**Background**

A supplier of kits to builders of robot welding cells needs a single-axis welding positioner with a headstock and a tailstock. It turns long fabrications about a horizontal axis in front of the robot. The cell builder adds the cradle, servo motor, guarding and weld-current return.

**Goals**

- Carry 1,000 kg of cradle and work, its centre up to 160 mm off the axis. Peak torque is 2,450 N m.
- Turn endlessly, at 120°/s or more.
- Free play of at most 0.3 mm at 500 mm radius.
- 5,000 hours at the full offset load, with the motor at 1,500 rpm.
- At least 1,750 mm between the cradle's two seats, and 500 mm swing radius.
- A 50 mm passage through the driven end for hoses and cables.
- Axis 750 to 950 mm above the floor.

**Constraints**

- Motor: 2.9 kW, 18.6 N m at 1,500 rpm, 45 N m peak, 3,000 rpm maximum. Frame 180 mm square, up to 260 mm long; pilot 114.3 mm; four M12 screws on a 200 mm circle; shaft 35 × 79 mm.
- Existing cradles have a 199 mm register with 15 M12 screws on a 160 mm circle inside it (three groups of five, 15° apart), and a 90 mm stub shaft at the other end.
- Footprint within 2,850 × 800 mm; mass up to 900 kg.
- It arrives in line and moves as one unit on a fork truck, with tines up to 150 × 60 mm spread to 1,100 mm overall.
- Floors may be 20 mm out of level. M12 floor anchors.
- Indoor use among spatter and grinding dust.
- 200 a year, at a works cost of about €9,000 without motor and cradle.
- The maker is a machine and welding shop that buys its castings. Its largest mill travels 510 mm, and it can neither grind tooth profiles nor cut spiral teeth.

**Design reasoning**

**What an off-centre tonne asks**

The lasting torque is 1,000 × 9.81 × 0.16 = 1,570 N m, and the peak is 2,450 N m. Each end carries 4.9 kN. A stiff cradle bolted flat to the headstock also bends it, by up to 3WL/16 = 3 × 9.81 × 2.03 / 16 = 3.7 kN m, and raises the headstock's share to 11 × 9.81 / 16 = 6.7 kN.

The motor sets a window for the ratio. At 3,000 rpm, 120°/s allows 150 at most. With a fifth lost in the gears, 1,570 / (18.6 × 0.8) asks for at least 106.

**One base, one driven end**

Two loose pedestals anchored to the floor would be cheaper, but they would need lining up on every site and couldn't move as one unit. So both ends stand on a welded ladder of three 100 × 100 × 8 tubes, 2,570 mm long. Hollow tube keeps the mass down.

The pedestals' middles are 1,108 mm from the centre and the end feet 1,070 mm, so the payload goes almost straight to the floor. If the four end feet carry everything, the worst takes 4,905/2 + 750 × 9.81/4 + 2,450/0.644 = 8.1 kN. The bought feet are rated at 15 kN.

A drive at both ends would need a second reducer. One reducer is sized for the whole torque, though not yet tested at it, so cost decides for an idle tail: a bought UCP218 pillow block with a 90 mm bore.

Four stands on the side tubes form fork pockets 171 mm wide and 78 mm high. They are screwed on. With them the swing radius is 555 mm; taken off, it is about 645 mm.

**Keeping the middle open**

A motor in line with the axis would block the hose passage. Parallel to the axis on the 111 mm offset of the input gear, its 90 mm half width would come within 21 mm of the axis, inside the 50 mm passage. So a mitre pair turns the drive downward, and the motor hangs shaft-up between the pedestal's side walls. It has 295 mm above the deck and adds nothing to the base's length. A 61 mm tube runs clear through the headstock.

**A reducer with little play**

A worm drive at this ratio is about 50 % efficient. Even at 150 it needs 1,570 / (150 × 0.5) = 21 N m, more than the motor gives. A pinion on a large ring gear loses on play: 0.1 mm at 150 mm radius is already 0.33 mm at 500 mm.

A cycloidal stage puts the play of its gears ahead of a large reduction. Two discs of 29 lobes roll on 30 pins, driven by three cranks with 2 mm throw. A 54-tooth gear round the tube drives 30-tooth crank gears, and an 18-tooth pinion drives its 130-tooth wheel. The ratio is (1 + 30 × 30/54) × 130/18 = 127.6.

In arcminutes, the play is lobes 0.24, needles 0.22, crank gears 0.48, centre wheel 0.30, mitres 0.14 and coupling key 0.07. The sum, 1.45, is 0.21 mm at 500 mm. It depends on pins and needles picked by grade for each unit.

**Loads inside the headstock**

- **Motor:** the lasting load needs 1,570 / (127.6 × 0.8) = 15.4 N m of its 18.6, and the peak needs 24 N m.
- **Lobes:** each disc carries 785 N m, so the busiest pin sees about 4 × 785 / (30 × 0.058) = 1.8 kN. I estimate 980 MPa on a true flank, still to be tested. The discs are therefore carburised 16MnCr5.
- **Crank needles:** they are rated at 30 kN and see about 6.7 kN. (30/6.7)^(10/3) gives 148 million turns, or 7,000 hours at 353 rpm.
- **Main bearings:** two 180 × 220 × 20 angular contact bearings stand back to back, which widens their base against the cradle's bending.

**Making it in this shop**

*Frame.* The mill can't face a 2.5 m frame. The ladder is welded, stress-relieved and straightened first. Two decks, 506 mm wide to suit the mill, are finished separately, clamped face down to one straight beam and stitch-welded on. What error remains is taken up at the tail: shims from 0 to 6 mm, 5 mm of slot each way, and a bearing that tilts.

*Castings.* Pedestals, riser, arch housing, rear cover and bevel box are sand-cast grey iron with drafted walls and stock on the machined faces. One pedestal pattern serves both ends, so it makes 400 castings a year. That serves the cost aim better than welding and facing each pedestal.

*Reducer.* The pin case is turned from 42CrMo4 and its pin grooves are reamed. Carrier and hold flange are C45, reamed, pinned and ground as a pair. Gears and shafts are 16MnCr5, cut, hardened, and ground at their seats. The mitres have straight teeth, lapped as a pair. The discs' lobes go out to a profile grinder, and no disc may be fitted without that cut.

*Small pieces.* Adapter and motor plate are aluminium. Thin shims and thrust washers are cut from spring steel.

**Dust, grease and hoses**

Seals with dust lips close the output, the tube's rear end and the input, and O-rings close the still joints. Grease goes in through screw plugs, and old grease leaves by one under the pin case with the cradle still on. Hoses pass through the tube; five M5 lugs round its rear end take a clamp or rotary joint.

**Putting it together**

The reducer is built upward from the carrier: front bearing, case, discs with their cranks, pins, then the hold flange. The crank bearings' shims and circlips go in from outside with that flange home. The cover follows with its centre gear, then the tube and seals. The finished reducer slides into the arch from behind, and the bevel box bolts to its cover. A 260 mm motor measures 339 mm with its shaft and can't be raised into place above the deck, so the cell builder takes the bevel box off, fits the motor and bolts both back. For service they come off the same way, while the arch stays on its pedestal. With either off, though, the motor no longer holds the cradle, and an off-centre load would swing down. So an M10 screw through the rear cover locks the centre wheel first. There the load's 1,570 N m comes to 1,570 / 17.7 = 89 N m, or 1.1 kN on the screw at 82 mm radius, which bends it to about 150 MPa.

While the machine runs, a 13 mm sleeve under the screw's head keeps its tip 4 mm clear of the wheel. To lock, the builder takes out screw and sleeve and jogs the drive until one of the wheel's 12 holes shows; they are 1.7° of output apart. With the drive stopped, the screw goes home without the sleeve. The box goes back with the motor's brake released, so that the pinion can find the wheel's teeth. The screw gets its sleeve back only when box and motor are bolted on and the brake holds again. A motor that has failed can't jog the wheel to a hole, so the cradle is then propped or slung before either comes off.

**Check against the brief**

- Payload, peak torque: to be tested, including the main bearings under a stiff cradle's bending.
- Speed: the ratio gives 141°/s at 3,000 rpm. But at the 120°/s asked, the full offset load takes 15.4 N m at 2,550 rpm, or 4.1 kW against the motor's rated 2.9, so its short-time torque there must be checked. Endless turning: met, no stop at either end.
- Free play: 0.21 mm worked out; to be tested.
- Life: to be tested. The needles work out at 7,000 h, and I estimate 6,500 h for the rear crank rollers. The main bearings' life under 3.7 kN m of bending must be worked out before release.
- Between seats: met, 1,978 mm (asked: 1,750). Swing: met, 555 mm (500) over the stands, as far as the tail pedestal's front, 38 mm short of the seat.
- Passage: met, 61 mm (50). Axis height: met, 826 mm (750 to 950).
- Motor and cradle fits: met (pilot 114.3, shaft 35, register 199, stub 90 mm), but a motor over 216 mm long goes on with the bevel box off.
- Footprint: met, 2,570 × 724 mm (2,850 × 800).
- Mass: estimated at 750 kg; to be weighed.
- Fork pockets: met, 171 × 78 mm (tines 150 × 60). The tines span about 1,005 mm at their closest (up to 1,100).
- Arriving in line: set at the tail with shims and slots; to be tested after a lift.
- Floor: met for 20 mm out of level. The feet go 10 mm down and the anchor slots allow 22 mm up; eight M12 anchors.
- Dust and spatter: to be tested.
- Cost: not costed; castings, bought pieces and lobe grinding must be priced against the €9,000. The idle tail, the shared pedestal pattern and the straight mitres serve it.

Three more points stay open. The manual must have the cell builder limit the servo's torque to 24 N m in its drive, because a crash at 45 N m would overload the rear crank bearings. The buyer has yet to agree; without the limit, those bearings must grow. A flat cradle plate with a 6 mm register passes the housing's feet by only 6 mm, so where hands can reach it the cell builder must fit a guard. A hub 20 mm high and under 330 mm across leaves 26 mm, which is enough for a finger but not for a hand, so it needs the guard too. And the lobes depend on an outside grinder, still to be secured for 400 discs a year.

design.py (build123d, millimetres) builds the pieces and their assembly, and ends with product, the parts list, where each made piece names the folder of its shop programs. Its other words: bodies: what moves as one, the first standing still; joins: how the copies of a body hold; joints: a tree, each at 0 in the pose drawn; loops: pins that close a linkage; couples: gears, screws, belts and cables; order: each copy with the way it comes from, and how far; show: about six seconds of the product at work; carries: the load of its use; yearly: how many are made in a year; spec: the ratings, loads, sizes and flows of such a product; turn: leaves its place by turning; tools: tool points with their payload; tolerances: datums, sizes and fits that matter, by piece. Part 1 of 3:

FILE: design.py
"""Single-axis spit welding positioner: welded base, two pedestals, a hollow right-angle cycloidal headstock and a pillow block."""

from functools import cache
from math import acos, asin, atan, cos, degrees, hypot, pi, radians, sin, sqrt, tan

from build123d import *


# ---------------------------------------------------------------- threads and fits
PITCH = {5: 0.8, 6: 1, 8: 1.25, 10: 1.5, 12: 1.75, 16: 2, 20: 2.5}
TAP_DRILL = {5: 4.2, 6: 5, 8: 6.8, 10: 8.5, 12: 10.2, 16: 14, 20: 17.5}
CLEARANCE = {5: 5.5, 6: 6.6, 8: 9, 10: 11, 12: 14, 20: 22}
PILOT_PLAY = 0.06  # off the spigot of each register
DRAFT = tan(radians(1))
PLUG_D, PLUG_PITCH, PLUG_LENGTH, PLUG_DEPTH = 10, 1, 8, 12  # DIN 906 M10 x 1
CLIP_GROOVE = {1: 1.1, 1.5: 1.6, 1.75: 1.85, 2: 2.15}  # DIN 471 and 472: width for each thickness
STOCK = 3  # on the castings' machined faces
SIDES = (-1, 1)

# ---------------------------------------------------------------- base
BASE_LENGTH = 2570
TUBE, TUBE_WALL, TUBE_R = 100, 8, 12
BEAM_PITCH = 226
BEAM_BOTTOM = 66
BEAM_TOP, BEAM_MID = BEAM_BOTTOM + TUBE, BEAM_BOTTOM + TUBE / 2
BEAM_SIDE = BEAM_PITCH + TUBE / 2
CROSS_LENGTH = BEAM_PITCH - TUBE
INNER_CROSS, OUTER_CROSS, END_CROSS = 490, 850, (BASE_LENGTH - TUBE) / 2
CROSS_AT = (-END_CROSS, -OUTER_CROSS, -INNER_CROSS, 0, INNER_CROSS, OUTER_CROSS, END_CROSS)
VENT_D = 6
PLATE_T = 12
DECK_END, DECK_LENGTH, DECK_T = 1270, 300, 22
DECK_WIDTH = 506  # 520 is beyond the mill's travel
END_PLATE_LENGTH, END_PLATE_WIDTH = 457, 520
DECK_TOP = BEAM_TOP + PLATE_T + DECK_T
GUSSET_WIDTH, TEE_LENGTH, CROSS_PLATE_LENGTH, GUSSET_CORNER = 130, 130, 176, 36
TOP_GUSSETS_AT = (-INNER_CROSS, 0, INNER_CROSS)
UNDER_GUSSETS_AT = (-OUTER_CROSS, 0, OUTER_CROSS)

FEET_AT = (-1070, -INNER_CROSS, INNER_CROSS, 1070)
FOOT_Y, FOOT_PLATE_WIDTH, FOOT_PLATE_T = 322, 140, 20
FOOT_PLATE_OUT, FOOT_PLATE_IN, FOOT_PLATE_CORNER = 40, 132, 10
FOOT_D, FOOT_HEIGHT = 58, 147

ANCHORS_AT = (-1249, -660, 660, 1249)
ANCHOR_WIDTH, ANCHOR_T, ANCHOR_R = 55, 8, 10
ANCHOR_HEIGHT, ANCHOR_REACH = 140, 74
ANCHOR_BOLT_Z, ANCHOR_SLOT_Z, ANCHOR_SLOT, ANCHOR_HOLE_AT = 98, 96, 62, 52
ANCHOR_PAD_HEIGHT, ANCHOR_PAD_Z = 80, 114

STANDS_AT = (-438, 438)
STAND_LENGTH, STAND_WIDTH, STAND_BASE_T = 380, 100, 20
STAND_PAD_LENGTH, STAND_PAD_T = 50, 20
STAND_WEB_AT, STAND_WEB_HEIGHT, STAND_T = 93, 78, 15
STAND_TOP_LENGTH, STAND_TOP_CORNER = 284, 6
STAND_SCREW_X, STAND_SCREW_Y = (STAND_LENGTH - STAND_PAD_LENGTH) / 2, 22
STAND_SLOT_WIDTH, STAND_SLOT_DEPTH = 19, 11
STAND_Z = BEAM_TOP + STAND_PAD_T

# ---------------------------------------------------------------- pedestals: x toward the work, z up
PEDESTAL_AT = 1108
PEDESTAL_HEIGHT, HALF_LENGTH, HALF_WIDTH = 407, 132, 180
BOLT_X, BOLT_Y = 110, 157
BOLTS = [(x, y) for x in (-BOLT_X, BOLT_X) for y in (-BOLT_Y, BOLT_Y)]
DOWEL_D, DOWEL_SLIP_D, DOWEL_LENGTH, DOWEL_DEPTH = 10, 10.1, 24, 13
DECK_DOWELS, DOWELS = ([(x, -BOLT_Y), (x, BOLT_Y)] for x in (-30, 30))  # under and on the pedestal
RAIL_INSIDE, RAIL_T, RAIL_CORNER = 134, 38, 12
WALL_BACK, WALL_FRONT, WALL_BLEND = -55, 63, 30
WEB_BACK, WEB_FRONT, WEB_LEDGE = 55, 90, 10
RIB_INSIDE, RIB_FRONT = 100, 122
PEDESTAL_PARTING = 58
SEAT_D, SEAT_WIDTH, SEAT_AT = 125, 12, (128, 199)  # the bolts' seats are back-faced with a disc cutter
DATUM_X, DATUM_LENGTH, DATUM_HEIGHT, DATUM_Y = 42, 40, 30, 181
GUARD_HOLES = [(x, z) for x in (-17, 36) for z in (155, 232, 310)]
WEB_HOLES = [(y, z) for y in (-30, 30) for z in (83, 131)]
GUARD_DEPTH = 12
HEEL_WIDTH, HEEL_HEIGHT, HEEL_X = 32, 24, HALF_LENGTH + 1  # datum pads on the back of the feet

AXIS_HEIGHT = 219  # above the headstock's feet
AXIS_Z = DECK_TOP + PEDESTAL_HEIGHT + AXIS_HEIGHT
FOOT_T, SPOT_D, ARCH_BOLT_SEAT = 25, 32, 16

# Pillow block UCP218 (ISO 3228)
BLOCK_X, BLOCK_CENTRE, BLOCK_R = 38, 101.6, 97
BLOCK_LENGTH, BLOCK_WIDTH, BLOCK_FOOT, BLOCK_BODY = 327, 88, 33, 60
BLOCK_BOLTS, BLOCK_BOLT_DEPTH = [(BLOCK_X, -131), (BLOCK_X, 131)], 30
INSERT_BORE, INSERT_D, INSERT_RING_D, INSERT_LONG, INSERT_SHORT = 90, 160, 112, 56.3, 39.7

# The tail bearing is brought onto the headstock's axis by shims under its feet (0 to 6 thick) and by their slots (5 each way)
BLOCK_SHIM_SIZE, BLOCK_SHIM_SLOT, BLOCK_SHIM_T = 75, 21, 3
BLOCK_WASHER = (21, 40, 8)  # DIN 7349: it bridges the foot's slot
BLOCK_SOLE = AXIS_HEIGHT - BLOCK_CENTRE
RISER_HEIGHT = BLOCK_SOLE - BLOCK_SHIM_T
RISER_X, RISER_LEG, RISER_TOP, RISER_TOP_T = 33, 43, 50, 36  # half lengths about RISER_X
RISER_DATUM_HEIGHT = 14
RISER_RIB, RISER_RIB_Z = 22, 44

# ---------------------------------------------------------------- headstock: z along the axis, away from the work; y up
FACE_X = 126  # where z is 0, ahead of the pedestal's middle
# A flat cradle plate with a register 6 deep passes the feet by 6; where hands reach it in motion, it takes a guard. A hub 20 high and under 330 across leaves 26, enough only for a finger
OUTPUT_FACE = FACE_X - HALF_LENGTH - 12
ARCH_R, ARCH_INSIDE_R = HALF_WIDTH, 164
ARCH_FRONT, ARCH_PARTING, ARCH_SEAT, ARCH_BACK = 60, 66, 90, 148
ARCH_RECESS_D, ARCH_RELIEF = 324, 10
GUSSET_TOP, GUSSET_END, HOUSING_DATUM_Z = -46, 218, 58
ARCH_BOLTS = [(y, FACE_X - x) for x, y in BOLTS]
ARCH_DOWELS = [(y, FACE_X - x) for x, y in DOWELS]
ARCH_SIDE_HOLES, ARCH_SIDE_DEPTH = [(y, z) for y in (-51, -89) for z in (92, 130)], 9


def polar(r, angle):
    return r * cos(radians(angle)), r * sin(radians(angle))


def circle_of(r, angles):
    return [polar(r, a) for a in angles]


# Cycloidal stage
# Free play at the output in arcmin: lobes 0.24, needles 0.22, crank gears 0.48, centre wheel 0.30, mitres 0.14, coupling key 0.07; in all 1.45
PINS, PIN_CIRCLE_R, PIN_D, THROW = 30, 103, 12, 2
LOBES, FLANK_PLAY, NEEDLE_PLAY = PINS - 1, 0.002, 0.004  # pins and needles are picked by grade to leave these
PIN_PLACES = circle_of(PIN_CIRCLE_R, range(0, 360, 360 // PINS))
CRANK_R, CRANK_ANGLES, POST_ANGLES = 63, (90, 210, 330), (30, 150, 270)
CRANKS, POSTS = circle_of(CRANK_R, CRANK_ANGLES), circle_of(CRANK_R, POST_ANGLES)
POST_D, POST_HOLE_D, DISC_BORE, DISC_T = 42, 47, 70, 18.3
MAIN_BEARING = (180, 220, 20)  # bore, outside, width
CRANK_BEARING, CUP_WIDTH = (17, 40, 13.25), 11
CRANK_HOLE_D = 34  # stays free behind each cup, for the rollers' cage
MAIN_SEAT, MAIN_JOURNAL = MAIN_BEARING[1], MAIN_BEARING[0] + 0.04  # the standing rings slide in, the turning ones are pressed on
CUP_SEAT, JOURNAL_D = CRANK_BEARING[1] - 0.02, CRANK_BEARING[0] + 0.02
MAIN_SHIM, CUP_SHIM = (208, 219.8, 0.5), (CRANK_HOLE_D, 39.8, 0.5)
CUP_CLIP = (34.7, 42.5, 1.75)  # DIN 472: inside, groove, thickness
NEEDLE_CAGE = (30, 40, 18)  # C 30 kN against 6.7 kN at the load torque: 7000 h with the motor at 1500 rpm
CAGE_END_PLAY = 0.2  # ISO 3030: a cage is 0.2 to 0.8 narrower than its nominal width
RACE_BORE = NEEDLE_CAGE[1] + NEEDLE_PLAY  # the discs' ground crank holes are the needles' outer races
DISC_CLAMP_HOLES = circle_of(82, range(0, 360, 60))
THRUST_WASHER = (17.4, 35, 1)  # hardened strip: it stands over the eccentric all round, and guides the needle cage
OUTPUT_SEAL = (200, 220, 10)
SEAL_Z, FRONT_BEARING_Z = -4, 7
LAND_FRONT = FRONT_BEARING_Z + MAIN_BEARING[2]
LAND_BACK = LAND_FRONT + 2 * NEEDLE_CAGE[2] + 1
LAND_MID, LAND_D = (LAND_FRONT + LAND_BACK) / 2, 203
PIN_LENGTH = LAND_BACK - LAND_FRONT - 1
CRANK_REACH = NEEDLE_CAGE[2] + THRUST_WASHER[2] + CRANK_BEARING[2]  # from the crank's middle to the back of each cup

# Carrier and hold flange
SPIGOT_D, CARRIER_BORE, RECESS_D, RECESS_Z = 199, 68, 100, 0
OUTPUT_HOLES = circle_of(80, [a + k for a in POST_ANGLES for k in (-30, -15, 0, 15, 30)])
OUTPUT_DEPTH = 20
LOCATING_HOLE, LOCATING_D, LOCATING_DEPTH = [polar(62, POST_ANGLES[2])], 10, 12
POST_SCREWS = circle_of(61, [a + k for a in POST_ANGLES for k in (-10, 10)])
POST_DOWELS, POST_DOWEL_D = circle_of(74, POST_ANGLES), 8
POST_SCREW_DEPTH, POST_SCREW_SEAT, POST_DOWEL_DEPTH = 20, 13, 12
HOLD_T, HOLD_LIP_D = 24, 192
JACK_HOLES, JACK_DEPTH = circle_of(48.5, POST_ANGLES), 12  # M6 screws bear on the posts and lift the hold flange off its dowels

# Pin case
CASE_FRONT, CASE_D, CASE_NOSE_D, CASE_BOSS_FRONT = SEAL_Z - 1, 272, 234, 34
CASE_SCREW_R, CASE_BOSS_ANGLES = 126, [11.25 + 22.5 * k for k in range(16)]
CASE_SCREWS = circle_of(CASE_SCREW_R, [a for a in CASE_BOSS_ANGLES if abs(a - 270) > 20])
CASE_SCREW_DEPTH, CASE_PLAY = 19, 0.2
DRAIN_D, DRAIN_R = 5, (CASE_D - CASE_PLAY) / 2  # the grease outlet: at the bottom, between two pins
CASE_RING, CASE_GROOVE_WIDTH, CASE_GROOVE_DEPTH = (226, 2.5), 3.4, 1.9  # O-ring: bore, cord

# Centre tube
TUBE_BORE, TUBE_D, TUBE_END = 61, 65, 169
TUBE_BODY_D, TUBE_FLANGE_D, TUBE_FLANGE_T, TUBE_PILOT = 65.4, 92, 4, 12
TUBE_SCREWS = circle_of(40, range(45, 360, 90))
TUBE_SCREW_DEPTH = 10
TUBE_RING, TUBE_GROOVE_Z, TUBE_GROOVE_WIDTH, TUBE_GROOVE_D = (65, 1.5), RECESS_Z + 5, 2, 65.6

# Spur stages
MODULE, BACKLASH, WHEEL_BACKLASH = 1.5, 0.05, 0.1  # off each gear's teeth; the large wheel moves most in the quench
CRANK_TEETH, CENTRE_TEETH, WHEEL_TEETH, PINION_TEETH = 30, 54, 130, 18
OFFSET = MODULE * (WHEEL_TEETH + PINION_TEETH) / 2
CRANK_GEAR_Z, CRANK_GEAR_T, CRANK_HEX, CRANK_END = 89, 8, 14, 100
CRANK_HEX_GRIP = 0.03  # each gear is pressed on; a tooth and the throw point to corners of the hexagon
CRANK_STUB_D, CRANK_CLIP = 13, (12.4, 17, 1)  # DIN 471: groove, outside, thickness
CENTRE_BEARING = (75, 95, 10)
SLEEVE_D = CENTRE_BEARING[0] + 0.03
WHEEL_Z, WHEEL_T, WHEEL_BORE, WHEEL_HUB_D = 102, 12, 76, 81
SHRINK = 0.06  # the wheel is pressed on warm; this seat centres it
# The centre gear's teeth run on into the wheel as a spline: 28 MPa when the motor stalls at 45 N m
SPLINE_MINOR, SPLINE_D, SPLINE_MAJOR, SPLINE_LENGTH, SPLINE_PLAY = 78.6, 80.8, 81.2, 5, 0.03
SPLINE_RELIEF_D, SPLINE_RELIEF = 81.6, 2
CENTRE_BEARING_Z, SLEEVE_BORE, SLEEVE_END = 120, 67, 144
CENTRE_CLIP_Z = CENTRE_BEARING_Z + 2 * CENTRE_BEARING[2]
SLEEVE_CLIP, BOSS_CLIP = (73.4, 79, 1.5), (90.2, 97, 2)  # snap rings SW 75 and SB 95: inside, outside, thickness
CENTRE_RATIO = 1 + PINS * CRANK_TEETH / CENTRE_TEETH
RATIO = CENTRE_RATIO * WHEEL_TEETH / PINION_TEETH  # 127.6 from the motor to the output

# Rear cover
COVER_R, COVER_FLAT, COVER_BACK = 161, 138, 104
COVER_SCREWS = circle_of(148, [a + k for a in range(45, 360, 90) for k in (-10, 0, 10)])
COVER_SPIGOT_Z, COVER_ROOM_D, COVER_ROOM_Z, COVER_THROAT_D = 85, 204, 117, 88
DOME_R, DOME_Z, BOSS_R, BOSS_Z = 110, 125, 54, 156
LUG_ANGLES, LUG_R, LUG_DEPTH = range(-30, 270, 60), 7, 10
LUGS = circle_of(55, LUG_ANGLES)
COVER_PLUG = [polar(82, 135)]
# The lock: its screw stands clear of the centre wheel on a sleeve, and without the sleeve it reaches 9 into one of the wheel's holes
LOCK_R, LOCK_FACE, LOCK_RELIEF, LOCK_SLEEVE = 82, DOME_Z + 10, 5, (11, 18, 13)
LOCK = [polar(LOCK_R, 45)]
WHEEL_LOCK_HOLES, WHEEL_LOCK_D = circle_of(LOCK_R, range(15, 360, 30)), 12
PAD_Z, PAD_HALF_WIDTH, PAD_HALF_HEIGHT = 137, 58, 43
PINION_ROOM_D, PINION_ROOM_Z = 40, 99
REAR_SEAL = (65, 100, 10)
REAR_SEAL_Z = BOSS_Z - REAR_SEAL[2]

# Bevel box: sizes from the point where its two axes meet
APEX_Z = 198
BARREL_R, BARREL_END, CAP_R, CAP_END, NECK_R = 43, 33, 36, 40, 37
BOX_FACE, BOX_FLANGE_T = APEX_Z - PAD_Z, 14
BOX_SPIGOT_D, BOX_SPIGOT_END = 70, 70
BOX_SCREWS = [(x, y) for x in (-48, 48) for y in (-24, 24)]
BOX_SCREW_DEPTH, BOX_SPOT_D = 13, 15
BOX_RING, BOX_GROOVE_WIDTH, BOX_GROOVE_DEPTH = (74, 2), 2.8, 1.5
NECK_FLANGE, NECK_FACE = 70, 84
BOX_THROAT_D, BOX_CORE_D = 50, 44
MITRE_MODULE, MITRE_TEETH, MITRE_FACE, MITRE_BACKLASH = 2.5, 18, 9, 0.06
MITRE_FRONT, MITRE_BACK, MITRE_BORE, MITRE_HUB_D = 18, 36, 20, 37
# Each mitre gear is pressed on a round pilot and driven by a hexagon: 85 MPa when the motor stalls at 45 N m
MITRE_HEX, MITRE_HEX_END, MITRE_HEX_GRIP, MITRE_GRIP = 17, 29.5, 0.01, 0.02
COUPLING_KEY = (6, 25)  # DIN 6885 A: width, length
SHIM = (30.1, 42, 1)  # picked at assembly to set the backlash
SHAFT_BEARING, BOX_CLIP = (30, 55, 13), (49, 58, 2)
SHAFT_D = SHAFT_BEARING[0] + 0.015  # m5: it takes up the 0.02 of end play to which each back-to-back pair is matched
SHAFT_BEARING_AT = MITRE_BACK + SHIM[2]
COLLAR_AT = SHAFT_BEARING_AT + 2 * SHAFT_BEARING[2]
INPUT_SEAL, INPUT_SEAL_AT = (35, 55, 8), 68
END_SCREW_DEPTH = 16
PINION_FROM, PINION_TO, PINION_NECK_D = APEX_Z - WHEEL_Z - WHEEL_T - 1, APEX_Z - WHEEL_Z + 1, 22
PINION_FACE = PINION_TO - PINION_FROM
PINION_CROWN = 0.03  # off each flank at the neck: pinion and wheel overhang their bearings, and lean apart under load

# Adapter, motor plate and coupling
ADAPTER_SIZE, ADAPTER_CORNER, ADAPTER_END = 84, 6, 173
ADAPTER_THROAT_D, ADAPTER_ROOM_D, ADAPTER_ROOF, ADAPTER_SPIGOT = 44, 64, 95, 4
ADAPTER_SCREWS = [(x, y) for x in (-33, 33) for y in (-33, 33)]
ADAPTER_PLUG_AT = 112
PLATE_SIZE, PLATE_CORNER, MOTOR_FACE, PLATE_BORE, PLATE_SCREW_SEAT = 186, 10, 220, 74, 192
PLATE_TOP, COLLAR_SIZE, COLLAR_CORNER = 185, 88, 8
# 180 frame servo motor: its pilot is 114.3 h7 and its shaft 35 +0.01/0 or k6; both slide in by hand
MOTOR_PLAY, MOTOR_PILOT_DEPTH = 0.03, 5
MOTOR_REGISTER_D, COUPLING_BORE = 114.3 + MOTOR_PLAY, 35 + MOTOR_PLAY
MOTOR_HOLES, MOTOR_HOLE_DEPTH = circle_of(100, range(45, 360, 90)), 22
STUB_D, STUB_FROM, STUB_TO, COUPLING_KEYWAY = 22, 98, 128, 13.8
COUPLING_D, CLAMP_D, CLAMP_FROM, COUPLING_END, SLIT = 54, 68, 194, 214, 2
CLAMP_AT, CLAMP_OFFSET, CLAMP_SEAT, KEY_HOLE_D = 204, 25, 9, 10


# ================================================================ sketches and features
def chamfered(points):
    """A turned outline from (diameter, z) or (diameter, z, chamfer), as (radius, z)."""
    out = []
    for i, (d, z, *size) in enumerate(points):
        if not size:
            out.append((d / 2, z))
            continue
        for d2, z2, *_ in (points[i - 1], points[(i + 1) % len(points)]):
            share = size[0] / hypot((d2 - d) / 2, z2 - z)
            out.append(((d + (d2 - d) * share) / 2, z + (z2 - z) * share))
    return out


def outline(points, plane=Plane.XY):
    """A polygon; a third number rounds that corner."""
    area = sum(a[0] * b[1] - a[1] * b[0] for a, b in zip(points, [*points[1:], points[0]]))
    with BuildSketch(plane) as sketch:
        Polygon(*[p[:2] for p in points][:: 1 if area > 0 else -1], align=None)
        for x, y, *radius in points:
            if radius:
                fillet(sketch.vertices().sort_by_distance((x, y, 0))[0], radius[0])
    return sketch.sketch


def mirrored(half):
    """The whole outline from the half with y > 0."""
    return [*half, *[(x, -y, *r) for x, y, *r in reversed(half)]]


def section(points):
    return outline(chamfered(points), Plane.XZ)


def cut_corners(length, width, corner):
    x, y = length / 2, width / 2
    return mirrored([(x, y - corner), (x - corner, y), (corner - x, y), (-x, y - corner)])


def drill(points, d, start, end, plane=Plane.XY):
    with Locations(*[plane * Pos(x, y, (start + end) / 2) for x, y in points]):
        Cylinder(d / 2, abs(end - start), mode=Mode.SUBTRACT)


def tap(points, d, start, depth, plane=Plane.XY):
    """Blind threads, drilled three pitches deeper; a negative depth goes down."""
    drill(points, d, start, start + depth, plane)
    drill(points, TAP_DRILL[d], start, start + depth + 3 * PITCH[d] * depth / abs(depth), plane)


def ream(points, d, start, depth, plane=Plane.XY):
    """Blind dowel holes with a lead-in."""
    way = depth / abs(depth)
    drill(points, d, start, start + depth, plane)
    drill(points, d - 0.2, start, start + depth + way, plane)
    lead_in(points, d, start, way, plane)


def lead_in(points, d, start, way, plane=Plane.XY, size=0.5):
    with Locations(*[plane * Pos(x, y, start + way * size / 2) * Rot(90 - 90 * way, 0, 0) for x, y in points]):
        Cone(d / 2 + size, d / 2, size, mode=Mode.SUBTRACT)


def half_tooth(teeth, r, backlash):
    """In degrees, at that radius."""
    pitch = MODULE * teeth / 2
    roll = acos(min(pitch * cos(radians(20)) / r, 1))
    return degrees((pi * MODULE / 2 - backlash) / (2 * pitch) + tan(radians(20)) - radians(20) - tan(roll) + roll)


def gear_outline(teeth, z, backlash=BACKLASH):
    """Involute teeth of 20 degrees, one of them on +x."""
    pitch = MODULE * teeth / 2
    base, root, tip = pitch * cos(radians(20)), pitch - 1.25 * MODULE, pitch + MODULE

    def half_angle(r):
        return half_tooth(teeth, r, backlash)

    low = max(base, root)
    radii = [low + (tip - low) * (k / 4) ** 1.5 for k in range(5)]
    with BuildLine() as tooth:
        for side in (-1, 1):
            Spline([polar(r, side * half_angle(r)) for r in radii])
            if root < low:
                Line(polar(root, side * half_angle(low)), polar(low, side * half_angle(low)))
        CenterArc((0, 0), tip, -half_angle(tip), 2 * half_angle(tip))
        CenterArc((0, 0), root, half_angle(low), 360 / teeth - 2 * half_angle(low))
    return repeated(tooth.edges(), teeth, z)


def hexagon_hole(flats, start, end):
    with BuildSketch(Plane.XY.offset(start)) as hole:
        RegularPolygon(flats / 2, 6, major_radius=False)
    extrude(hole.sketch, end - start, mode=Mode.SUBTRACT)


def hexagon_flats(flats, start, end):
    with BuildSketch(Plane.XY.offset(start)) as waste:
        Circle(flats)
        RegularPolygon(flats / 2, 6, major_radius=False, mode=Mode.SUBTRACT)
    extrude(waste.sketch, end - start, mode=Mode.SUBTRACT)


def repeated(edges, count, z):
    face = Face(Wire([edge.rotate(Axis.Z, 360 * k / count) for k in range(count) for edge in edges]))
    return Pos(0, 0, z) * (face if face.normal_at().Z > 0 else -face)


def cycloid(t, offset):
    """The point that lies offset inside the path of a pin's centre round the disc; a root is at t = 0."""
    x, y = PIN_CIRCLE_R * cos(t) - THROW * cos(PINS * t), PIN_CIRCLE_R * sin(t) - THROW * sin(PINS * t)
    nx, ny = PIN_CIRCLE_R * cos(t) - THROW * PINS * cos(PINS * t), PIN_CIRCLE_R * sin(t) - THROW * PINS * sin(PINS * t)
    return x - offset * nx / hypot(nx, ny), y - offset * ny / hypot(nx, ny)


def turned(points):
    with BuildPart() as piece:
        revolve(section(points), Axis.Z)
    return piece.part


ACROSS = Plane.XZ  # sketch x and z; its normal is -y
UPWARD = Plane(origin=(0, 0, 0), x_dir=(-1, 0, 0), z_dir=(0, 1, 0))  # in the headstock: sketch across and z
SIDEWAYS = Plane.ZY  # in the headstock: sketch z and y


# ================================================================ base
def tube_section(plane):
    with BuildSketch(plane) as sketch:
        RectangleRounded(TUBE, TUBE, TUBE_R)
        RectangleRounded(TUBE - 2 * TUBE_WALL, TUBE - 2 * TUBE_WALL, TUBE_R - TUBE_WALL, mode=Mode.SUBTRACT)
    return sketch.sketch


def make_centre_beam():
    with BuildPart() as beam:
        extrude(tube_section(Plane.YZ), BASE_LENGTH / 2, both=True)
    return beam.part


BEAM_HOLES = [(x, ANCHOR_BOLT_Z - BEAM_MID) for x in ANCHORS_AT]


def make_side_beam():
    with BuildPart() as beam:
        extrude(tube_section(Plane.YZ), BASE_LENGTH / 2, both=True)
        drill(BEAM_HOLES, CLEARANCE[12], 0, TUBE, ACROSS)
    return beam.part


def make_cross_tube():
    with BuildPart() as tube:
        extrude(tube_section(ACROSS), CROSS_LENGTH / 2, both=True)
        drill([(0, 0)], VENT_D, 0, -TUBE)
    return tube.part


def under_pedestal(length, width):
    """A plate that ends at the deck's outer edge, about the pedestal's middle."""
    back = PEDESTAL_AT - DECK_END
    return mirrored([(back + length, width / 2), (back, width / 2)])


END_PLATE, DECK_PLATE = under_pedestal(END_PLATE_LENGTH, END_PLATE_WIDTH), under_pedestal(DECK_LENGTH, DECK_WIDTH)
END_PLATE_HOLE_D = 26  # room for the bolts' tips


def make_end_plate():
    with BuildPart() as plate:
        extrude(outline(END_PLATE), PLATE_T)
        drill(BOLTS, END_PLATE_HOLE_D, 0, PLATE_T)
    return plate.part


def make_deck_plate():
    with BuildPart() as plate:
        extrude(outline(DECK_PLATE), DECK_T)
        drill(BOLTS, 20, 0, DECK_T)
        ream(DECK_DOWELS, DOWEL_D, DECK_T, -DOWEL_LENGTH / 2)
    return plate.part


TEE_PLATE = [(-GUSSET_WIDTH / 2, 0), (GUSSET_WIDTH / 2, 0), (GUSSET_WIDTH / 2, TEE_LENGTH - GUSSET_CORNER), (GUSSET_WIDTH / 2 - GUSSET_CORNER, TEE_LENGTH),
             (GUSSET_CORNER - GUSSET_WIDTH / 2, TEE_LENGTH), (-GUSSET_WIDTH / 2, TEE_LENGTH - GUSSET_CORNER)]
CROSS_PLATE = cut_corners(GUSSET_WIDTH, CROSS_PLATE_LENGTH, GUSSET_CORNER)
FOOT_PLATE = [(-FOOT_PLATE_WIDTH / 2, FOOT_PLATE_IN), (-FOOT_PLATE_WIDTH / 2, FOOT_PLATE_CORNER - FOOT_PLATE_OUT), (FOOT_PLATE_CORNER - FOOT_PLATE_WIDTH / 2, -FOOT_PLATE_OUT),
              (FOOT_PLATE_WIDTH / 2 - FOOT_PLATE_CORNER, -FOOT_PLATE_OUT), (FOOT_PLATE_WIDTH / 2, FOOT_PLATE_CORNER - FOOT_PLATE_OUT), (FOOT_PLATE_WIDTH / 2, FOOT_PLATE_IN)]
ANCHOR_PAD = mirrored([(ANCHOR_WIDTH / 2, ANCHOR_PAD_HEIGHT / 2), (-ANCHOR_WIDTH / 2, ANCHOR_PAD_HEIGHT / 2)])
ANCHOR_PAD_HOLE = [(0, ANCHOR_BOLT_Z - ANCHOR_PAD_Z)]


def make_tee_plate():
    with BuildPart() as plate:
        extrude(outline(TEE_PLATE), PLATE_T)
    return plate.part


def make_cross_plate():
    with BuildPart() as plate:
        extrude(outline(CROSS_PLATE), PLATE_T)
    return plate.part


def make_foot_plate():
    with BuildPart() as plate:
        extrude(outline(FOOT_PLATE), FOOT_PLATE_T)
        drill([(0, 0)], 16, 0, FOOT_PLATE_T)
    return plate.part


def make_anchor_pad():
    with BuildPart() as pad:
        extrude(outline(ANCHOR_PAD), PLATE_T)
        drill(ANCHOR_PAD_HOLE, 12, 0, PLATE_T)
    return pad.part


def make_anchor_bracket():
    with BuildPart() as bracket:
        side = [(0, 0, ANCHOR_R + ANCHOR_T), (0, ANCHOR_HEIGHT), (-ANCHOR_T, ANCHOR_HEIGHT), (-ANCHOR_T, ANCHOR_T, ANCHOR_R), (-ANCHOR_REACH, ANCHOR_T), (-ANCHOR_REACH, 0)]
        extrude(outline(side, Plane.YZ), ANCHOR_WIDTH / 2, both=True)
        with BuildSketch(ACROSS):
            with Locations((0, ANCHOR_SLOT_Z)):
                SlotOverall(ANCHOR_SLOT, CLEARANCE[12], rotation=90)
        extrude(amount=ANCHOR_T, mode=Mode.SUBTRACT)
        drill([(0, -ANCHOR_HOLE_AT)], CLEARANCE[12], 0, ANCHOR_T)  # M12 floor anchor
    return bracket.part


STAND_PAD_HOLES = [(0, -STAND_SCREW_Y), (0, STAND_SCREW_Y)]
STAND_HOLES = [(side * STAND_SCREW_X, y) for side in SIDES for _, y in STAND_PAD_HOLES]
STAND_TOP = cut_corners(STAND_TOP_LENGTH, STAND_WIDTH, STAND_TOP_CORNER)
ON_FLOOR = (Align.CENTER, Align.CENTER, Align.MIN)


def make_stand_pad():
    with BuildPart() as pad:
        Box(STAND_PAD_LENGTH, STAND_WIDTH, STAND_PAD_T, align=ON_FLOOR)
        drill(STAND_PAD_HOLES, 10, 0, STAND_PAD_T)
    return pad.part


def make_stand_base():
    with BuildPart() as base:
        Box(STAND_LENGTH, STAND_WIDTH, STAND_BASE_T, align=ON_FLOOR)
        with BuildSketch(Plane.XY.offset(STAND_BASE_T)):
            with GridLocations(2 * STAND_SCREW_X, 0, 2, 1):
                SlotCenterToCenter(2 * STAND_SCREW_Y, STAND_SLOT_WIDTH, rotation=90)
        extrude(amount=-STAND_SLOT_DEPTH, mode=Mode.SUBTRACT)
        drill(STAND_HOLES, CLEARANCE[10], 0, STAND_BASE_T)
    return base.part


def make_stand_web():
    with BuildPart() as web:
        Box(STAND_T, STAND_WIDTH, STAND_WEB_HEIGHT, align=ON_FLOOR)
    return web.part


def make_stand_top():
    with BuildPart() as top:
        extrude(outline(STAND_TOP), STAND_T)
    return top.part


# ================================================================ pedestal and riser, parted across x
def rail_plan(parting, inside=RAIL_INSIDE):
    """One side rail from above, drafted both ways from the parting."""
    def lean(x):
        return abs(x - parting) * DRAFT
    back, front = -HALF_LENGTH, HALF_LENGTH
    return [(back, inside + lean(back), 4), (parting, inside), (front, inside + lean(front), 4), (front, HALF_WIDTH - lean(front), RAIL_CORNER),
            (parting, HALF_WIDTH), (back, HALF_WIDTH - lean(back), 6)]


def between_stock(parting, bottom, top):
    """The side view that bounds a casting's two machined faces."""
    back, front = -HALF_LENGTH - 10, HALF_LENGTH + 10
    ridge = STOCK - 1 + (parting + HALF_LENGTH) * DRAFT
    lower = [(x, bottom - ridge + abs(x - parting) * DRAFT) for x in (back, parting, front)]
    return [*lower, *[(x, top + bottom - z) for x, z in reversed(lower)]]


DATUM_STOCK = 7


def datum_pad(x, height):
    """A raised pad on the foot's side, by which the casting is lined up."""
    half = DATUM_LENGTH / 2
    return outline([(x - half, -10), (x + half, -10), (x + half, height), (x, height + 0.5), (x - half, height)], ACROSS.offset(DATUM_STOCK - 2 - DATUM_Y))


@cache
def pedestal_casting():
    parting, height = PEDESTAL_PARTING, PEDESTAL_HEIGHT

    def rail(x):
        return RAIL_T + 1.5 + (HALF_LENGTH - abs(x)) * DRAFT

    with BuildPart() as casting:
        extrude(outline(rail_plan(parting), Plane.XY.offset(-10)), height + 20)
        for wall, end, blend in ((WALL_BACK, -HALF_LENGTH - 1, WALL_BLEND), (WALL_FRONT, HALF_LENGTH + 1, 10)):
            bay = [(end, rail(end)), (wall, rail(wall), blend), (wall, height - rail(wall), blend), (end, height - rail(end))]
            extrude(outline(bay, ACROSS), HALF_WIDTH + 1, both=True, mode=Mode.SUBTRACT)
        upright = casting.edges().filter_by(Axis.Z).filter_by(lambda e: height / 2 < e.length < height)
        fillet(upright.filter_by(lambda e: e.center().X < 0 or e.center().Y > BOLT_Y), 3.5)
        extrude(datum_pad(DATUM_X, DATUM_HEIGHT), dir=(0, 1, 0), amount=DATUM_STOCK)
        heel = mirrored([(HEEL_WIDTH / 2, HEEL_HEIGHT / 2 + 5), (-HEEL_WIDTH / 2, HEEL_HEIGHT / 2 + 5)])
        extrude(outline([(y + BOLT_Y, z + HEEL_HEIGHT / 2 - 5) for y, z in heel], Plane.YZ.offset(-HALF_LENGTH)), -STOCK - 1, taper=2)
        mirror(about=Plane.XZ)
        rib = RAIL_INSIDE + 4
        web = [(RIB_FRONT, RIB_INSIDE + 1, 8), (RIB_FRONT, rib - 1, 8), (WALL_FRONT, rib, 6), (WALL_FRONT, rib + 10), (WEB_BACK - 18, rib + 10),
               (WEB_BACK - 18, RAIL_INSIDE + 1), (WEB_BACK, RAIL_INSIDE - 17, 12)]
        extrude(outline(mirrored([(WEB_FRONT, RIB_INSIDE, 8), *web]), Plane.XY.offset(-10)), height + 20)
        for foot, way in ((0, 1), (height, -1)):
            ledge = [(WEB_BACK - WEB_LEDGE, foot - way * 10), (WEB_BACK + 5, foot - way * 10), (WEB_BACK + 5, foot + way * (RAIL_T + 12)), (WEB_BACK, foot + way * (RAIL_T + 12)),
                     (WEB_BACK, foot + way * (RAIL_T + 1), 6), (WEB_BACK - WEB_LEDGE, foot + way * (RAIL_T - 6), 5)]
            extrude(outline(ledge, ACROSS), RAIL_INSIDE + 5, both=True)
        extrude(outline(between_stock(parting, 0, height), ACROSS), HALF_WIDTH + 10, both=True, mode=Mode.INTERSECT)
    return casting.part


def face_off(plane, thickness=12):
    """Takes the stock off above a plane."""
    with Locations(plane):
        Box(900, 900, thickness, align=ON_FLOOR, mode=Mode.SUBTRACT)


def make_pedestal():
    with BuildPart() as pedestal:
        add(pedestal_casting())
        face_off(-Plane.XY)
        face_off(Plane.XY.offset(PEDESTAL_HEIGHT))
        face_off(-Plane.YZ.offset(-HEEL_X))
        tap(WEB_HOLES, 6, WEB_BACK, GUARD_DEPTH, Plane.YZ)
        for side in SIDES:
            flank = Plane(origin=(0, 0, 0), x_dir=(-side, 0, 0), z_dir=(0, side, 0))
            face_off(flank.offset(DATUM_Y))
            tap([(-side * x, z) for x, z in GUARD_HOLES], 6, HALF_WIDTH, -GUARD_DEPTH, flank)
        with BuildSketch(Plane.XY.offset(RAIL_T)):
            with GridLocations(2 * SEAT_AT[0] + SEAT_D, 2 * SEAT_AT[1], 2, 2):
                SlotCenterToCenter(SEAT_D, SEAT_D)
        extrude(amount=SEAT_WIDTH, mode=Mode.SUBTRACT)
        drill(BOLTS, CLEARANCE[20], 0, RAIL_T + 5)
        drill(BOLTS, 20, PEDESTAL_HEIGHT, PEDESTAL_HEIGHT - RAIL_T - 5)
        ream(DECK_DOWELS, DOWEL_SLIP_D, 0, DOWEL_DEPTH)
        ream(DOWELS, DOWEL_D, PEDESTAL_HEIGHT, -DOWEL_LENGTH / 2)
    return pedestal.part


@cache
def riser_casting():
    parting, height, under = RISER_X, RISER_HEIGHT, RISER_HEIGHT - RISER_TOP_T
    with BuildPart() as casting:
        extrude(outline(rail_plan(parting), Plane.XY.offset(-10)), height + 20)
        extrude(datum_pad(RISER_X, RISER_DATUM_HEIGHT), dir=(0, 1, 0), amount=DATUM_STOCK)
        mirror(about=Plane.XZ)
        with BuildSketch(Plane.XY.offset(under)):
            Rectangle(2 * HALF_LENGTH - 20, 2 * RAIL_INSIDE + 20)
        extrude(amount=RISER_TOP_T + 10)
        for way in SIDES:
            end, leg, top = way * (HALF_LENGTH + 1), parting + way * RISER_LEG, parting + way * RISER_TOP
            bay = [(end, FOOT_T + 1.5), (leg, FOOT_T + 1.5 + abs(end - leg) * DRAFT, 6), (leg, under - 6, 5), (top, under + 2, 5), (top, height + 11), (end, height + 11)]
            extrude(outline(bay, ACROSS), HALF_WIDTH + 1, both=True, mode=Mode.SUBTRACT)
        rib = [(parting, RISER_RIB_Z), (parting + RISER_RIB, RISER_RIB_Z + 1, 5), (parting + RISER_RIB, under - 3, 6), (parting + RISER_TOP - 2, under + 0.5), (parting + RISER_TOP - 2, under + 5)]
        extrude(outline([*rib, *[(2 * parting - x, *rest) for x, *rest in reversed(rib[1:])]], ACROSS), RAIL_INSIDE + 5, both=True)
        extrude(outline(between_stock(parting, 0, height), ACROSS), HALF_WIDTH + 10, both=True, mode=Mode.INTERSECT)
    return casting.part


def make_riser():
    with BuildPart() as riser:
        add(riser_casting())
        face_off(-Plane.XY)
        face_off(Plane.XY.offset(RISER_HEIGHT))
        face_off(ACROSS.offset(DATUM_Y))
        face_off(-ACROSS.offset(-DATUM_Y))
        drill(BOLTS, CLEARANCE[20], 0, FOOT_T)
        drill(BOLTS, SPOT_D, FOOT_T, FOOT_T + 10)
        tap(BLOCK_BOLTS, 20, RISER_HEIGHT, -BLOCK_BOLT_DEPTH)
        ream(DOWELS, DOWEL_SLIP_D, 0, DOWEL_DEPTH)
    return riser.part


# ================================================================ headstock castings
def arch_shape(radius, z, bottom):
    with BuildSketch(Plane.XY.offset(z)) as sketch:
        with BuildLine():
            Polyline((-radius, 0), (-radius, bottom), (radius, bottom), (radius, 0))
            ThreePointArc((radius, 0), (0, radius), (-radius, 0))
        make_face()
    return sketch.sketch


@cache
def housing_casting():
    floor, front, back = -AXIS_HEIGHT, FACE_X - HALF_LENGTH, FACE_X + HALF_LENGTH
    recess = ARCH_SEAT + STOCK - 0.5

    def shrunk(z):
        return abs(z - ARCH_PARTING) * DRAFT

    def foot(z):
        return floor + FOOT_T + 1 + shrunk(back) - shrunk(z) if z >= ARCH_PARTING else floor + FOOT_T + 1 + shrunk(front) - shrunk(z)

    with BuildPart() as arch:
        loft([arch_shape(ARCH_R - shrunk(z), z, floor + 15) for z in (ARCH_FRONT, ARCH_PARTING, GUSSET_END + 20)], ruled=True)
        fillet(arch.edges().group_by(Axis.Z)[0].filter_by(lambda e: e.center().Y > floor + 20), 5)
        with BuildPart(mode=Mode.SUBTRACT) as pocket:
            loft([arch_shape(ARCH_INSIDE_R + (z - recess) * DRAFT, z, floor - 20) for z in (recess, back)])
            fillet(pocket.edges().group_by(Axis.Z)[0], 3.5)
        slope = [(ARCH_BACK, ARCH_R + 1), (ARCH_BACK, GUSSET_TOP, 60), (GUSSET_END, floor + FOOT_T), (GUSSET_END, floor), (back, floor), (back, ARCH_R + 1)]
        extrude(outline(slope, SIDEWAYS), HALF_WIDTH + 1, both=True, mode=Mode.SUBTRACT)
        rim = [f for f in arch.faces() if f.center().Z > ARCH_BACK - 1 and f.normal_at().Z > 0.5 and f.center().Y > floor + FOOT_T]
        edges = [e for f in rim for e in f.edges()]
        fillet([e for e in edges if e.length > 20], 3)

    with BuildPart() as feet:
        plan = [(y, FACE_X - x, *r) for x, y, *r in rail_plan(FACE_X - ARCH_PARTING)]
        extrude(outline(plan, UPWARD.offset(floor - 10)), FOOT_T + 30)
        mirror(about=Plane.YZ)
        toe = [(front, floor + ARCH_RELIEF + shrunk(front)), (ARCH_PARTING, floor + ARCH_RELIEF), (recess, floor + ARCH_RELIEF + shrunk(recess)), (recess, floor + 40), (front, floor + 40)]
        extrude(outline(toe, SIDEWAYS), RAIL_INSIDE + 8, both=True)
        sole = [(FACE_X - x, z + floor) for x, z in between_stock(FACE_X - ARCH_PARTING, 0, FOOT_T)[:3]]
        side = [*sole, (front - 10, foot(front - 10)), (ARCH_FRONT, foot(ARCH_FRONT), 8), (ARCH_FRONT, floor + 40), (ARCH_PARTING, floor + 40), (ARCH_PARTING, foot(ARCH_PARTING)), (back + 10, foot(back + 10))]
        extrude(outline(side, SIDEWAYS), HALF_WIDTH + 1, both=True, mode=Mode.INTERSECT)

    with BuildPart() as casting:
        add(arch.part)
        add(feet.part)
        roots = casting.edges().filter_by(lambda e: abs(abs(e.center().X) - ARCH_INSIDE_R - 1) < 2.5 and abs(e.center().Y - floor - FOOT_T - 3) < 3 and e.length > 60)
        fillet(roots, 2.5)
        ends = HOUSING_DATUM_Z - DATUM_LENGTH / 2, ARCH_PARTING, HOUSING_DATUM_Z + DATUM_LENGTH / 2
        for side in SIDES:
            pad = [(side * (HALF_WIDTH - 6), ends[0]), *[(side * (DATUM_Y + STOCK - 2 * shrunk(z)), z) for z in ends], (side * (HALF_WIDTH - 6), ends[2])]
            extrude(outline(pad, UPWARD.offset(floor - 3)), FOOT_T + 2)
        core = CASE_D - 2 * STOCK
        revolve(section([(0, ARCH_FRONT - 1), (core + 0.3, ARCH_FRONT - 1), (core, ARCH_PARTING), (core + 1, recess + 1), (0, recess + 1)]), Axis.Z, mode=Mode.SUBTRACT)
    return casting.part


def make_housing():
    floor = -AXIS_HEIGHT
    with BuildPart() as housing:
        add(housing_casting())
        face_off(-UPWARD.offset(floor))
        face_off(Plane.YZ.offset(DATUM_Y))
        face_off(-Plane.YZ.offset(-DATUM_Y))
        drill(ARCH_BOLTS, CLEARANCE[20], floor, floor + FOOT_T, UPWARD)
        drill(ARCH_BOLTS, SPOT_D, floor + ARCH_BOLT_SEAT, floor + FOOT_T + 10, UPWARD)
        ream(ARCH_DOWELS, DOWEL_SLIP_D, floor, DOWEL_DEPTH, UPWARD)
        revolve(section([(0, ARCH_FRONT), (CASE_D, ARCH_FRONT), (CASE_D, ARCH_SEAT, 1), (ARCH_RECESS_D, ARCH_SEAT), (ARCH_RECESS_D, ARCH_SEAT + 10), (0, ARCH_SEAT + 10)]), Axis.Z, mode=Mode.SUBTRACT)
        drill(COVER_SCREWS, 10, ARCH_FRONT, ARCH_SEAT)
        for side in SIDES:
            tap(ARCH_SIDE_HOLES, 6, side * ARCH_R, -side * ARCH_SIDE_DEPTH, Plane.YZ)
    return housing.part


def pad_shape(grow=0):
    with BuildSketch() as sketch:
        RectangleRounded(2 * (PAD_HALF_WIDTH + grow), 2 * (PAD_HALF_HEIGHT + grow), 24 + grow)
    return sketch.sketch


def boss_shape(grow, z):
    """A hexagon with a tapped lug in five corners; the lowest corner is round."""
    corner = (BOSS_R + grow) / cos(pi / 6)
    return outline([*[(*polar(corner, a), LUG_R + grow) for a in LUG_ANGLES], (0, -corner, BOSS_R + grow)], Plane.XY.offset(z))


@cache
def cover_pattern():
    """Parted on the flange's front face."""
    front, back = ARCH_SEAT - STOCK + 1, COVER_BACK + 1.6
    with BuildPart() as casting:
        with BuildSketch(Plane.XY.offset(front)):
            Circle(COVER_R)
            Rectangle(2 * COVER_FLAT, 2 * COVER_FLAT, mode=Mode.INTERSECT)
        extrude(amount=back - front, taper=1.5)
        dome = [(0, back - 1), (DOME_R + 5, back - 1), (DOME_R + 5, back), (DOME_R + 0.5, back, 3), (DOME_R, DOME_Z, 4), (0, DOME_Z)]
        revolve(outline(dome, Plane.XZ), Axis.Z)
        with Locations(*[(x, y, DOME_Z - 1) for x, y in LOCK]):
            Cone(14, 12.5, LOCK_FACE + 3 - DOME_Z, align=ON_FLOOR)
        loft([boss_shape(grow, z) for grow, z in ((4, DOME_Z - 1), (0.7, DOME_Z + 3), (0, BOSS_Z + 2))], ruled=True)
        loft([Pos(0, -OFFSET, z) * pad_shape(grow) for z, grow in ((front, 1), (PAD_Z + 2, 0))])
        spigot = MAIN_BEARING[1] + 2 * STOCK
        revolve(section([(0, front), (spigot + 0.4, front), (spigot, COVER_SPIGOT_Z - 2), (0, COVER_SPIGOT_Z - 2)]), Axis.Z)
    return casting.part


@cache
def cover_core():
    """The sand core, with a print at each end."""
    room, throat = COVER_ROOM_D / 2 - STOCK, COVER_THROAT_D / 2 - STOCK
    front, roof, back = COVER_SPIGOT_Z - 2, COVER_ROOM_Z - 2, BOSS_Z + 2
    with BuildPart() as core:
        revolve(outline([(0, front - 20), (room - 2, front - 20), (room, front), (room, roof, 3), (throat, roof, 3), (throat, back), (throat - 2, back + 20), (0, back + 20)], Plane.XZ), Axis.Z)
    return core.part


COVER_BORE = [(COVER_ROOM_D, COVER_SPIGOT_Z), (COVER_ROOM_D, COVER_ROOM_Z), (COVER_THROAT_D, COVER_ROOM_Z), (COVER_THROAT_D, CENTRE_BEARING_Z), (CENTRE_BEARING[1], CENTRE_BEARING_Z),
              (CENTRE_BEARING[1], REAR_SEAL_Z, 0.5), (REAR_SEAL[1], REAR_SEAL_Z), (REAR_SEAL[1], BOSS_Z, 0.8)]
COVER_SPIGOT = [(MAIN_SEAT - PILOT_PLAY, COVER_SPIGOT_Z, 0.5), (MAIN_SEAT - PILOT_PLAY, ARCH_SEAT), (2 * COVER_R + 10, ARCH_SEAT)]
BOX_SCREW_PLACES = [(x, y - OFFSET) for x, y in BOX_SCREWS]
SCREW_SPOT_D = 18


def make_rear_cover():
    with BuildPart() as cover:
        add(cover_pattern())
        add(cover_core(), mode=Mode.SUBTRACT)
        edge = COVER_SPIGOT[-1][0]
        revolve(section([(0, COVER_SPIGOT_Z - 5), (edge, COVER_SPIGOT_Z - 5), *COVER_SPIGOT[::-1], *COVER_BORE, (edge, BOSS_Z), (edge, BOSS_Z + 5), (0, BOSS_Z + 5)]), Axis.Z, mode=Mode.SUBTRACT)
        drill([(0, 0)], BOSS_CLIP[1], CENTRE_CLIP_Z, CENTRE_CLIP_Z + CLIP_GROOVE[BOSS_CLIP[2]])
        extrude(Pos(0, -OFFSET, PAD_Z) * pad_shape(1), 5, mode=Mode.SUBTRACT)
        drill([(0, -OFFSET)], BOX_SPIGOT_D, APEX_Z - BOX_SPIGOT_END - 1, PAD_Z)
        lead_in([(0, -OFFSET)], BOX_SPIGOT_D, PAD_Z, -1)
        drill([(0, -OFFSET)], PINION_ROOM_D, PINION_ROOM_Z, PAD_Z)
        tap(BOX_SCREW_PLACES, 8, PAD_Z, -BOX_SCREW_DEPTH)
        drill(CASE_SCREWS + COVER_SCREWS, CLEARANCE[10], ARCH_SEAT, COVER_BACK)
        drill(CASE_SCREWS + COVER_SCREWS, SCREW_SPOT_D, COVER_BACK, COVER_BACK + 5)
        tap(LUGS, 5, BOSS_Z, -LUG_DEPTH)
        drill(COVER_PLUG, PLUG_D, COVER_ROOM_Z, DOME_Z)
        drill(LOCK, 30, LOCK_FACE, LOCK_FACE + 5)
        drill(LOCK, 10, COVER_ROOM_Z, LOCK_FACE)
        drill(LOCK, CLEARANCE[10], LOCK_FACE - LOCK_RELIEF, LOCK_FACE)
    return cover.part


DOWNWARD = Plane(origin=(0, 0, 0), x_dir=(1, 0, 0), z_dir=(0, -1, 0))  # in the bevel box: along the input shaft
FORWARD = Plane(origin=(0, 0, 0), x_dir=(1, 0, 0), z_dir=(0, 0, -1))  # along the pinion shaft


@cache
def bevel_box_core():
    """The sand core, with a print on each leg."""
    with BuildPart() as core:
        Sphere(29, rotation=(0, 0, 90))
        for leg, end in ((FORWARD, BOX_SPIGOT_END), (DOWNWARD, NECK_FACE)):
            with Locations(leg):
                Cylinder(BOX_CORE_D / 2, end + 30, align=ON_FLOOR)
                Cylinder(27.5, SHAFT_BEARING_AT - 5, align=ON_FLOOR)
    return core.part

@cache
def bevel_box_pattern():
    """Parted on the plane of both axes."""
    with BuildPart() as pattern:
        spigot, nose, cap = BOX_SPIGOT_D / 2 + 2, -BOX_SPIGOT_END - 3, CAP_END + 2.5
        barrel = [(0, nose), (spigot, nose), (spigot, -BOX_FACE), (BARREL_R - 3, -BOX_FACE), (BARREL_R - 3, BOX_FLANGE_T - BOX_FACE), (BARREL_R, BOX_FLANGE_T + 8 - BOX_FACE),
                  (BARREL_R, BARREL_END, 4), (CAP_R - 2, cap), (0, cap)]
        revolve(outline(barrel, Plane.XZ), Axis.Z)
        lean = 50 * DRAFT
        extrude(outline([(-50, nose + lean), (0, nose), (50, nose + lean), (50, cap - lean), (0, cap), (-50, cap - lean)], ACROSS), 50, both=True, mode=Mode.INTERSECT)
        revolve(outline([(0, 0), (NECK_R, 0), (NECK_R, 3 - NECK_FLANGE), (NECK_R + 2, -NECK_FLANGE), (NECK_R + 2, -NECK_FLANGE - 3), (0, -NECK_FLANGE - 3)]), Axis.Y)
        w, h, front, back = PAD_HALF_WIDTH, PAD_HALF_HEIGHT, BOX_FACE + 2, BOX_FACE - BOX_FLANGE_T - 1
        flanges = [(FORWARD, w, h, 22, back, front), (DOWNWARD, ADAPTER_SIZE / 2, ADAPTER_SIZE / 2, ADAPTER_CORNER, NECK_FLANGE, NECK_FACE + 2)]
        for leg, w, h, corner, near, far in flanges:
            lean = w * DRAFT
            with BuildPart() as flange:
                extrude(outline(mirrored([(w, h - lean, corner), (0, h), (-w, h - lean, corner)]), leg.offset(near - 2)), far - near + 4)
                edge_on = Plane(origin=(0, 0, 0), x_dir=(1, 0, 0), z_dir=Vector(1, 0, 0).cross(leg.z_dir))
                extrude(outline([(-w - 1, near), (0, near - lean), (w + 1, near), (w + 1, far), (0, far + lean), (-w - 1, far)], edge_on), h + 1, both=True, mode=Mode.INTERSECT)
    return pattern.part


def box_bore(end):
    return [(0, 20), (BOX_THROAT_D, 20), (BOX_THROAT_D, SHAFT_BEARING_AT), (SHAFT_BEARING[1], SHAFT_BEARING_AT), (SHAFT_BEARING[1], end, 0.5), (SHAFT_BEARING[1] + 2, end), (0, end)]


def make_bevel_box():
    with BuildPart() as box:
        add(bevel_box_pattern())
        add(bevel_box_core(), mode=Mode.SUBTRACT)
        spigot = BOX_SPIGOT_D - PILOT_PLAY
        front = [(0, BOX_SPIGOT_END), (spigot, BOX_SPIGOT_END, 0.5), (spigot, BOX_FACE), (160, BOX_FACE), (160, BOX_SPIGOT_END + 5), (0, BOX_SPIGOT_END + 5)]
        revolve(FORWARD * section(front), Axis.Z, mode=Mode.SUBTRACT)
        face_off(DOWNWARD.offset(NECK_FACE))
        drill([(0, 0)], 2 * BARREL_R, CAP_END, CAP_END + 5)
        for leg, end in ((FORWARD, BOX_SPIGOT_END), (DOWNWARD, NECK_FACE)):
            revolve(leg * section(box_bore(end)), Axis((0, 0, 0), leg.z_dir), mode=Mode.SUBTRACT)
            drill([(0, 0)], BOX_CLIP[1], COLLAR_AT, COLLAR_AT + CLIP_GROOVE[BOX_CLIP[2]], leg)
        revolve(FORWARD * section(ring_groove(BOX_RING, BOX_GROOVE_WIDTH, BOX_FACE, BOX_GROOVE_DEPTH)), Axis.Z, mode=Mode.SUBTRACT)
        drill(BOX_SCREWS, CLEARANCE[8], BOX_FACE - BOX_FLANGE_T, BOX_FACE, FORWARD)
        drill(BOX_SCREWS, BOX_SPOT_D, BOX_FACE - BOX_FLANGE_T - 4, BOX_FACE - BOX_FLANGE_T, FORWARD)
        drill(ADAPTER_SCREWS, 8, NECK_FLANGE - 1, NECK_FACE, DOWNWARD)
        drill([(0, 0)], PLUG_D, 20, CAP_END)
    return box.part


def ring_groove(ring, width, z, depth):
    middle = ring[0] + ring[1]
    return [(middle - width, z), (middle + width, z), (middle + width, z - depth), (middle - width, z - depth)]


# ================================================================ reducer
CASE_OUTSIDE = [(CASE_NOSE_D, CASE_FRONT, 4), (CASE_NOSE_D, CASE_BOSS_FRONT), (CASE_D - CASE_PLAY, CASE_BOSS_FRONT, 1), (CASE_D - CASE_PLAY, ARCH_SEAT, 0.5)]


def case_inside(land):
    return [(MAIN_SEAT, CASE_FRONT, 0.8), (MAIN_SEAT, LAND_FRONT), (land, LAND_FRONT), (land, LAND_BACK), (MAIN_SEAT, LAND_BACK), (MAIN_SEAT, ARCH_SEAT, 0.8)]


SCALLOP_R = 18
SCALLOPS = circle_of(CASE_NOSE_D / 2 + SCALLOP_R, [a + 11.25 for a in CASE_BOSS_ANGLES if a + 11.25 != 270])


def make_pin_case():
    with BuildPart() as case:
        revolve(section(CASE_OUTSIDE + case_inside(LAND_D)[::-1]), Axis.Z)
        drill(SCALLOPS, 2 * SCALLOP_R, CASE_BOSS_FRONT, ARCH_FRONT - 2)
        drill(PIN_PLACES, PIN_D, LAND_FRONT, LAND_BACK)
        revolve(section(ring_groove(CASE_RING, CASE_GROOVE_WIDTH, ARCH_SEAT, CASE_GROOVE_DEPTH)), Axis.Z, mode=Mode.SUBTRACT)
        drill(CASE_SCREWS, 10, ARCH_SEAT - CASE_SCREW_DEPTH, ARCH_SEAT)
        drill(CASE_SCREWS, TAP_DRILL[10], CASE_BOSS_FRONT, ARCH_SEAT)
        for d, depth in ((PLUG_D, PLUG_DEPTH), (PLUG_D - PLUG_PITCH, PLUG_DEPTH + 3), (DRAIN_D, DRAIN_R - LAND_D / 2 + 1)):
            drill([(0, LAND_MID)], d, DRAIN_R, DRAIN_R - depth, ACROSS)
    return case.part


CARRIER_OUTSIDE = [(SPIGOT_D, OUTPUT_FACE, 0.8), (SPIGOT_D, SEAL_Z - 1), (OUTPUT_SEAL[0], SEAL_Z + 0.5), (OUTPUT_SEAL[0], FRONT_BEARING_Z, 0.5), (MAIN_JOURNAL, FRONT_BEARING_Z), (MAIN_JOURNAL, LAND_FRONT - 0.8),
                   (MAIN_JOURNAL - 1.6, LAND_FRONT), (MAIN_JOURNAL - 1.6, LAND_BACK)]
CARRIER_INSIDE = [(RECESS_D, OUTPUT_FACE, 0.8), (RECESS_D, RECESS_Z), (CARRIER_BORE, RECESS_Z, 0.8), (CARRIER_BORE, LAND_BACK)]


def make_carrier():
    with BuildPart() as carrier:
        revolve(section([*CARRIER_OUTSIDE[:-1], (CARRIER_BORE, LAND_FRONT), *CARRIER_INSIDE[-2::-1]]), Axis.Z)
        with Locations(*[(x, y, LAND_FRONT) for x, y in POSTS]):
            Cylinder(POST_D / 2, LAND_BACK - LAND_FRONT, align=ON_FLOOR)
        drill(CRANKS, CUP_SEAT, LAND_MID - CRANK_REACH, LAND_FRONT)
        lead_in(CRANKS, CUP_SEAT, LAND_FRONT, -1)
        drill(CRANKS, CRANK_HOLE_D, LAND_MID - CRANK_REACH - 2, LAND_FRONT)
        drill(CRANKS, PLUG_D, OUTPUT_FACE, OUTPUT_FACE + PLUG_DEPTH)
        drill(CRANKS, PLUG_D - PLUG_PITCH, OUTPUT_FACE, LAND_FRONT)
        tap(POST_SCREWS, 10, LAND_BACK, -POST_SCREW_DEPTH)
        drill(POST_DOWELS, POST_DOWEL_D, LAND_BACK, LAND_BACK - POST_DOWEL_DEPTH - 1)
        lead_in(POST_DOWELS, POST_DOWEL_D, LAND_BACK, -1)
        tap(OUTPUT_HOLES, 12, OUTPUT_FACE, OUTPUT_DEPTH)
        ream(LOCATING_HOLE, LOCATING_D, OUTPUT_FACE, LOCATING_DEPTH)
        tap(TUBE_SCREWS, 5, RECESS_Z, TUBE_SCREW_DEPTH)
    return carrier.part


HOLD_LIP = MAIN_BEARING[2] + MAIN_SHIM[2]
HOLD_OUTSIDE = [(MAIN_JOURNAL, 0, 0.8), (MAIN_JOURNAL, HOLD_LIP), (HOLD_LIP_D, HOLD_LIP, 0.5), (HOLD_LIP_D, HOLD_T, 0.5)]
HOLD_INSIDE = [(CARRIER_BORE, 0, 0.5), (CARRIER_BORE, HOLD_T, 0.5)]
CUP_CLIP_AT = CRANK_REACH + CUP_SHIM[2]  # from the crank's middle
CUP_GROOVE_TOP = LAND_MID + CUP_CLIP_AT + CUP_CLIP[2] - LAND_BACK
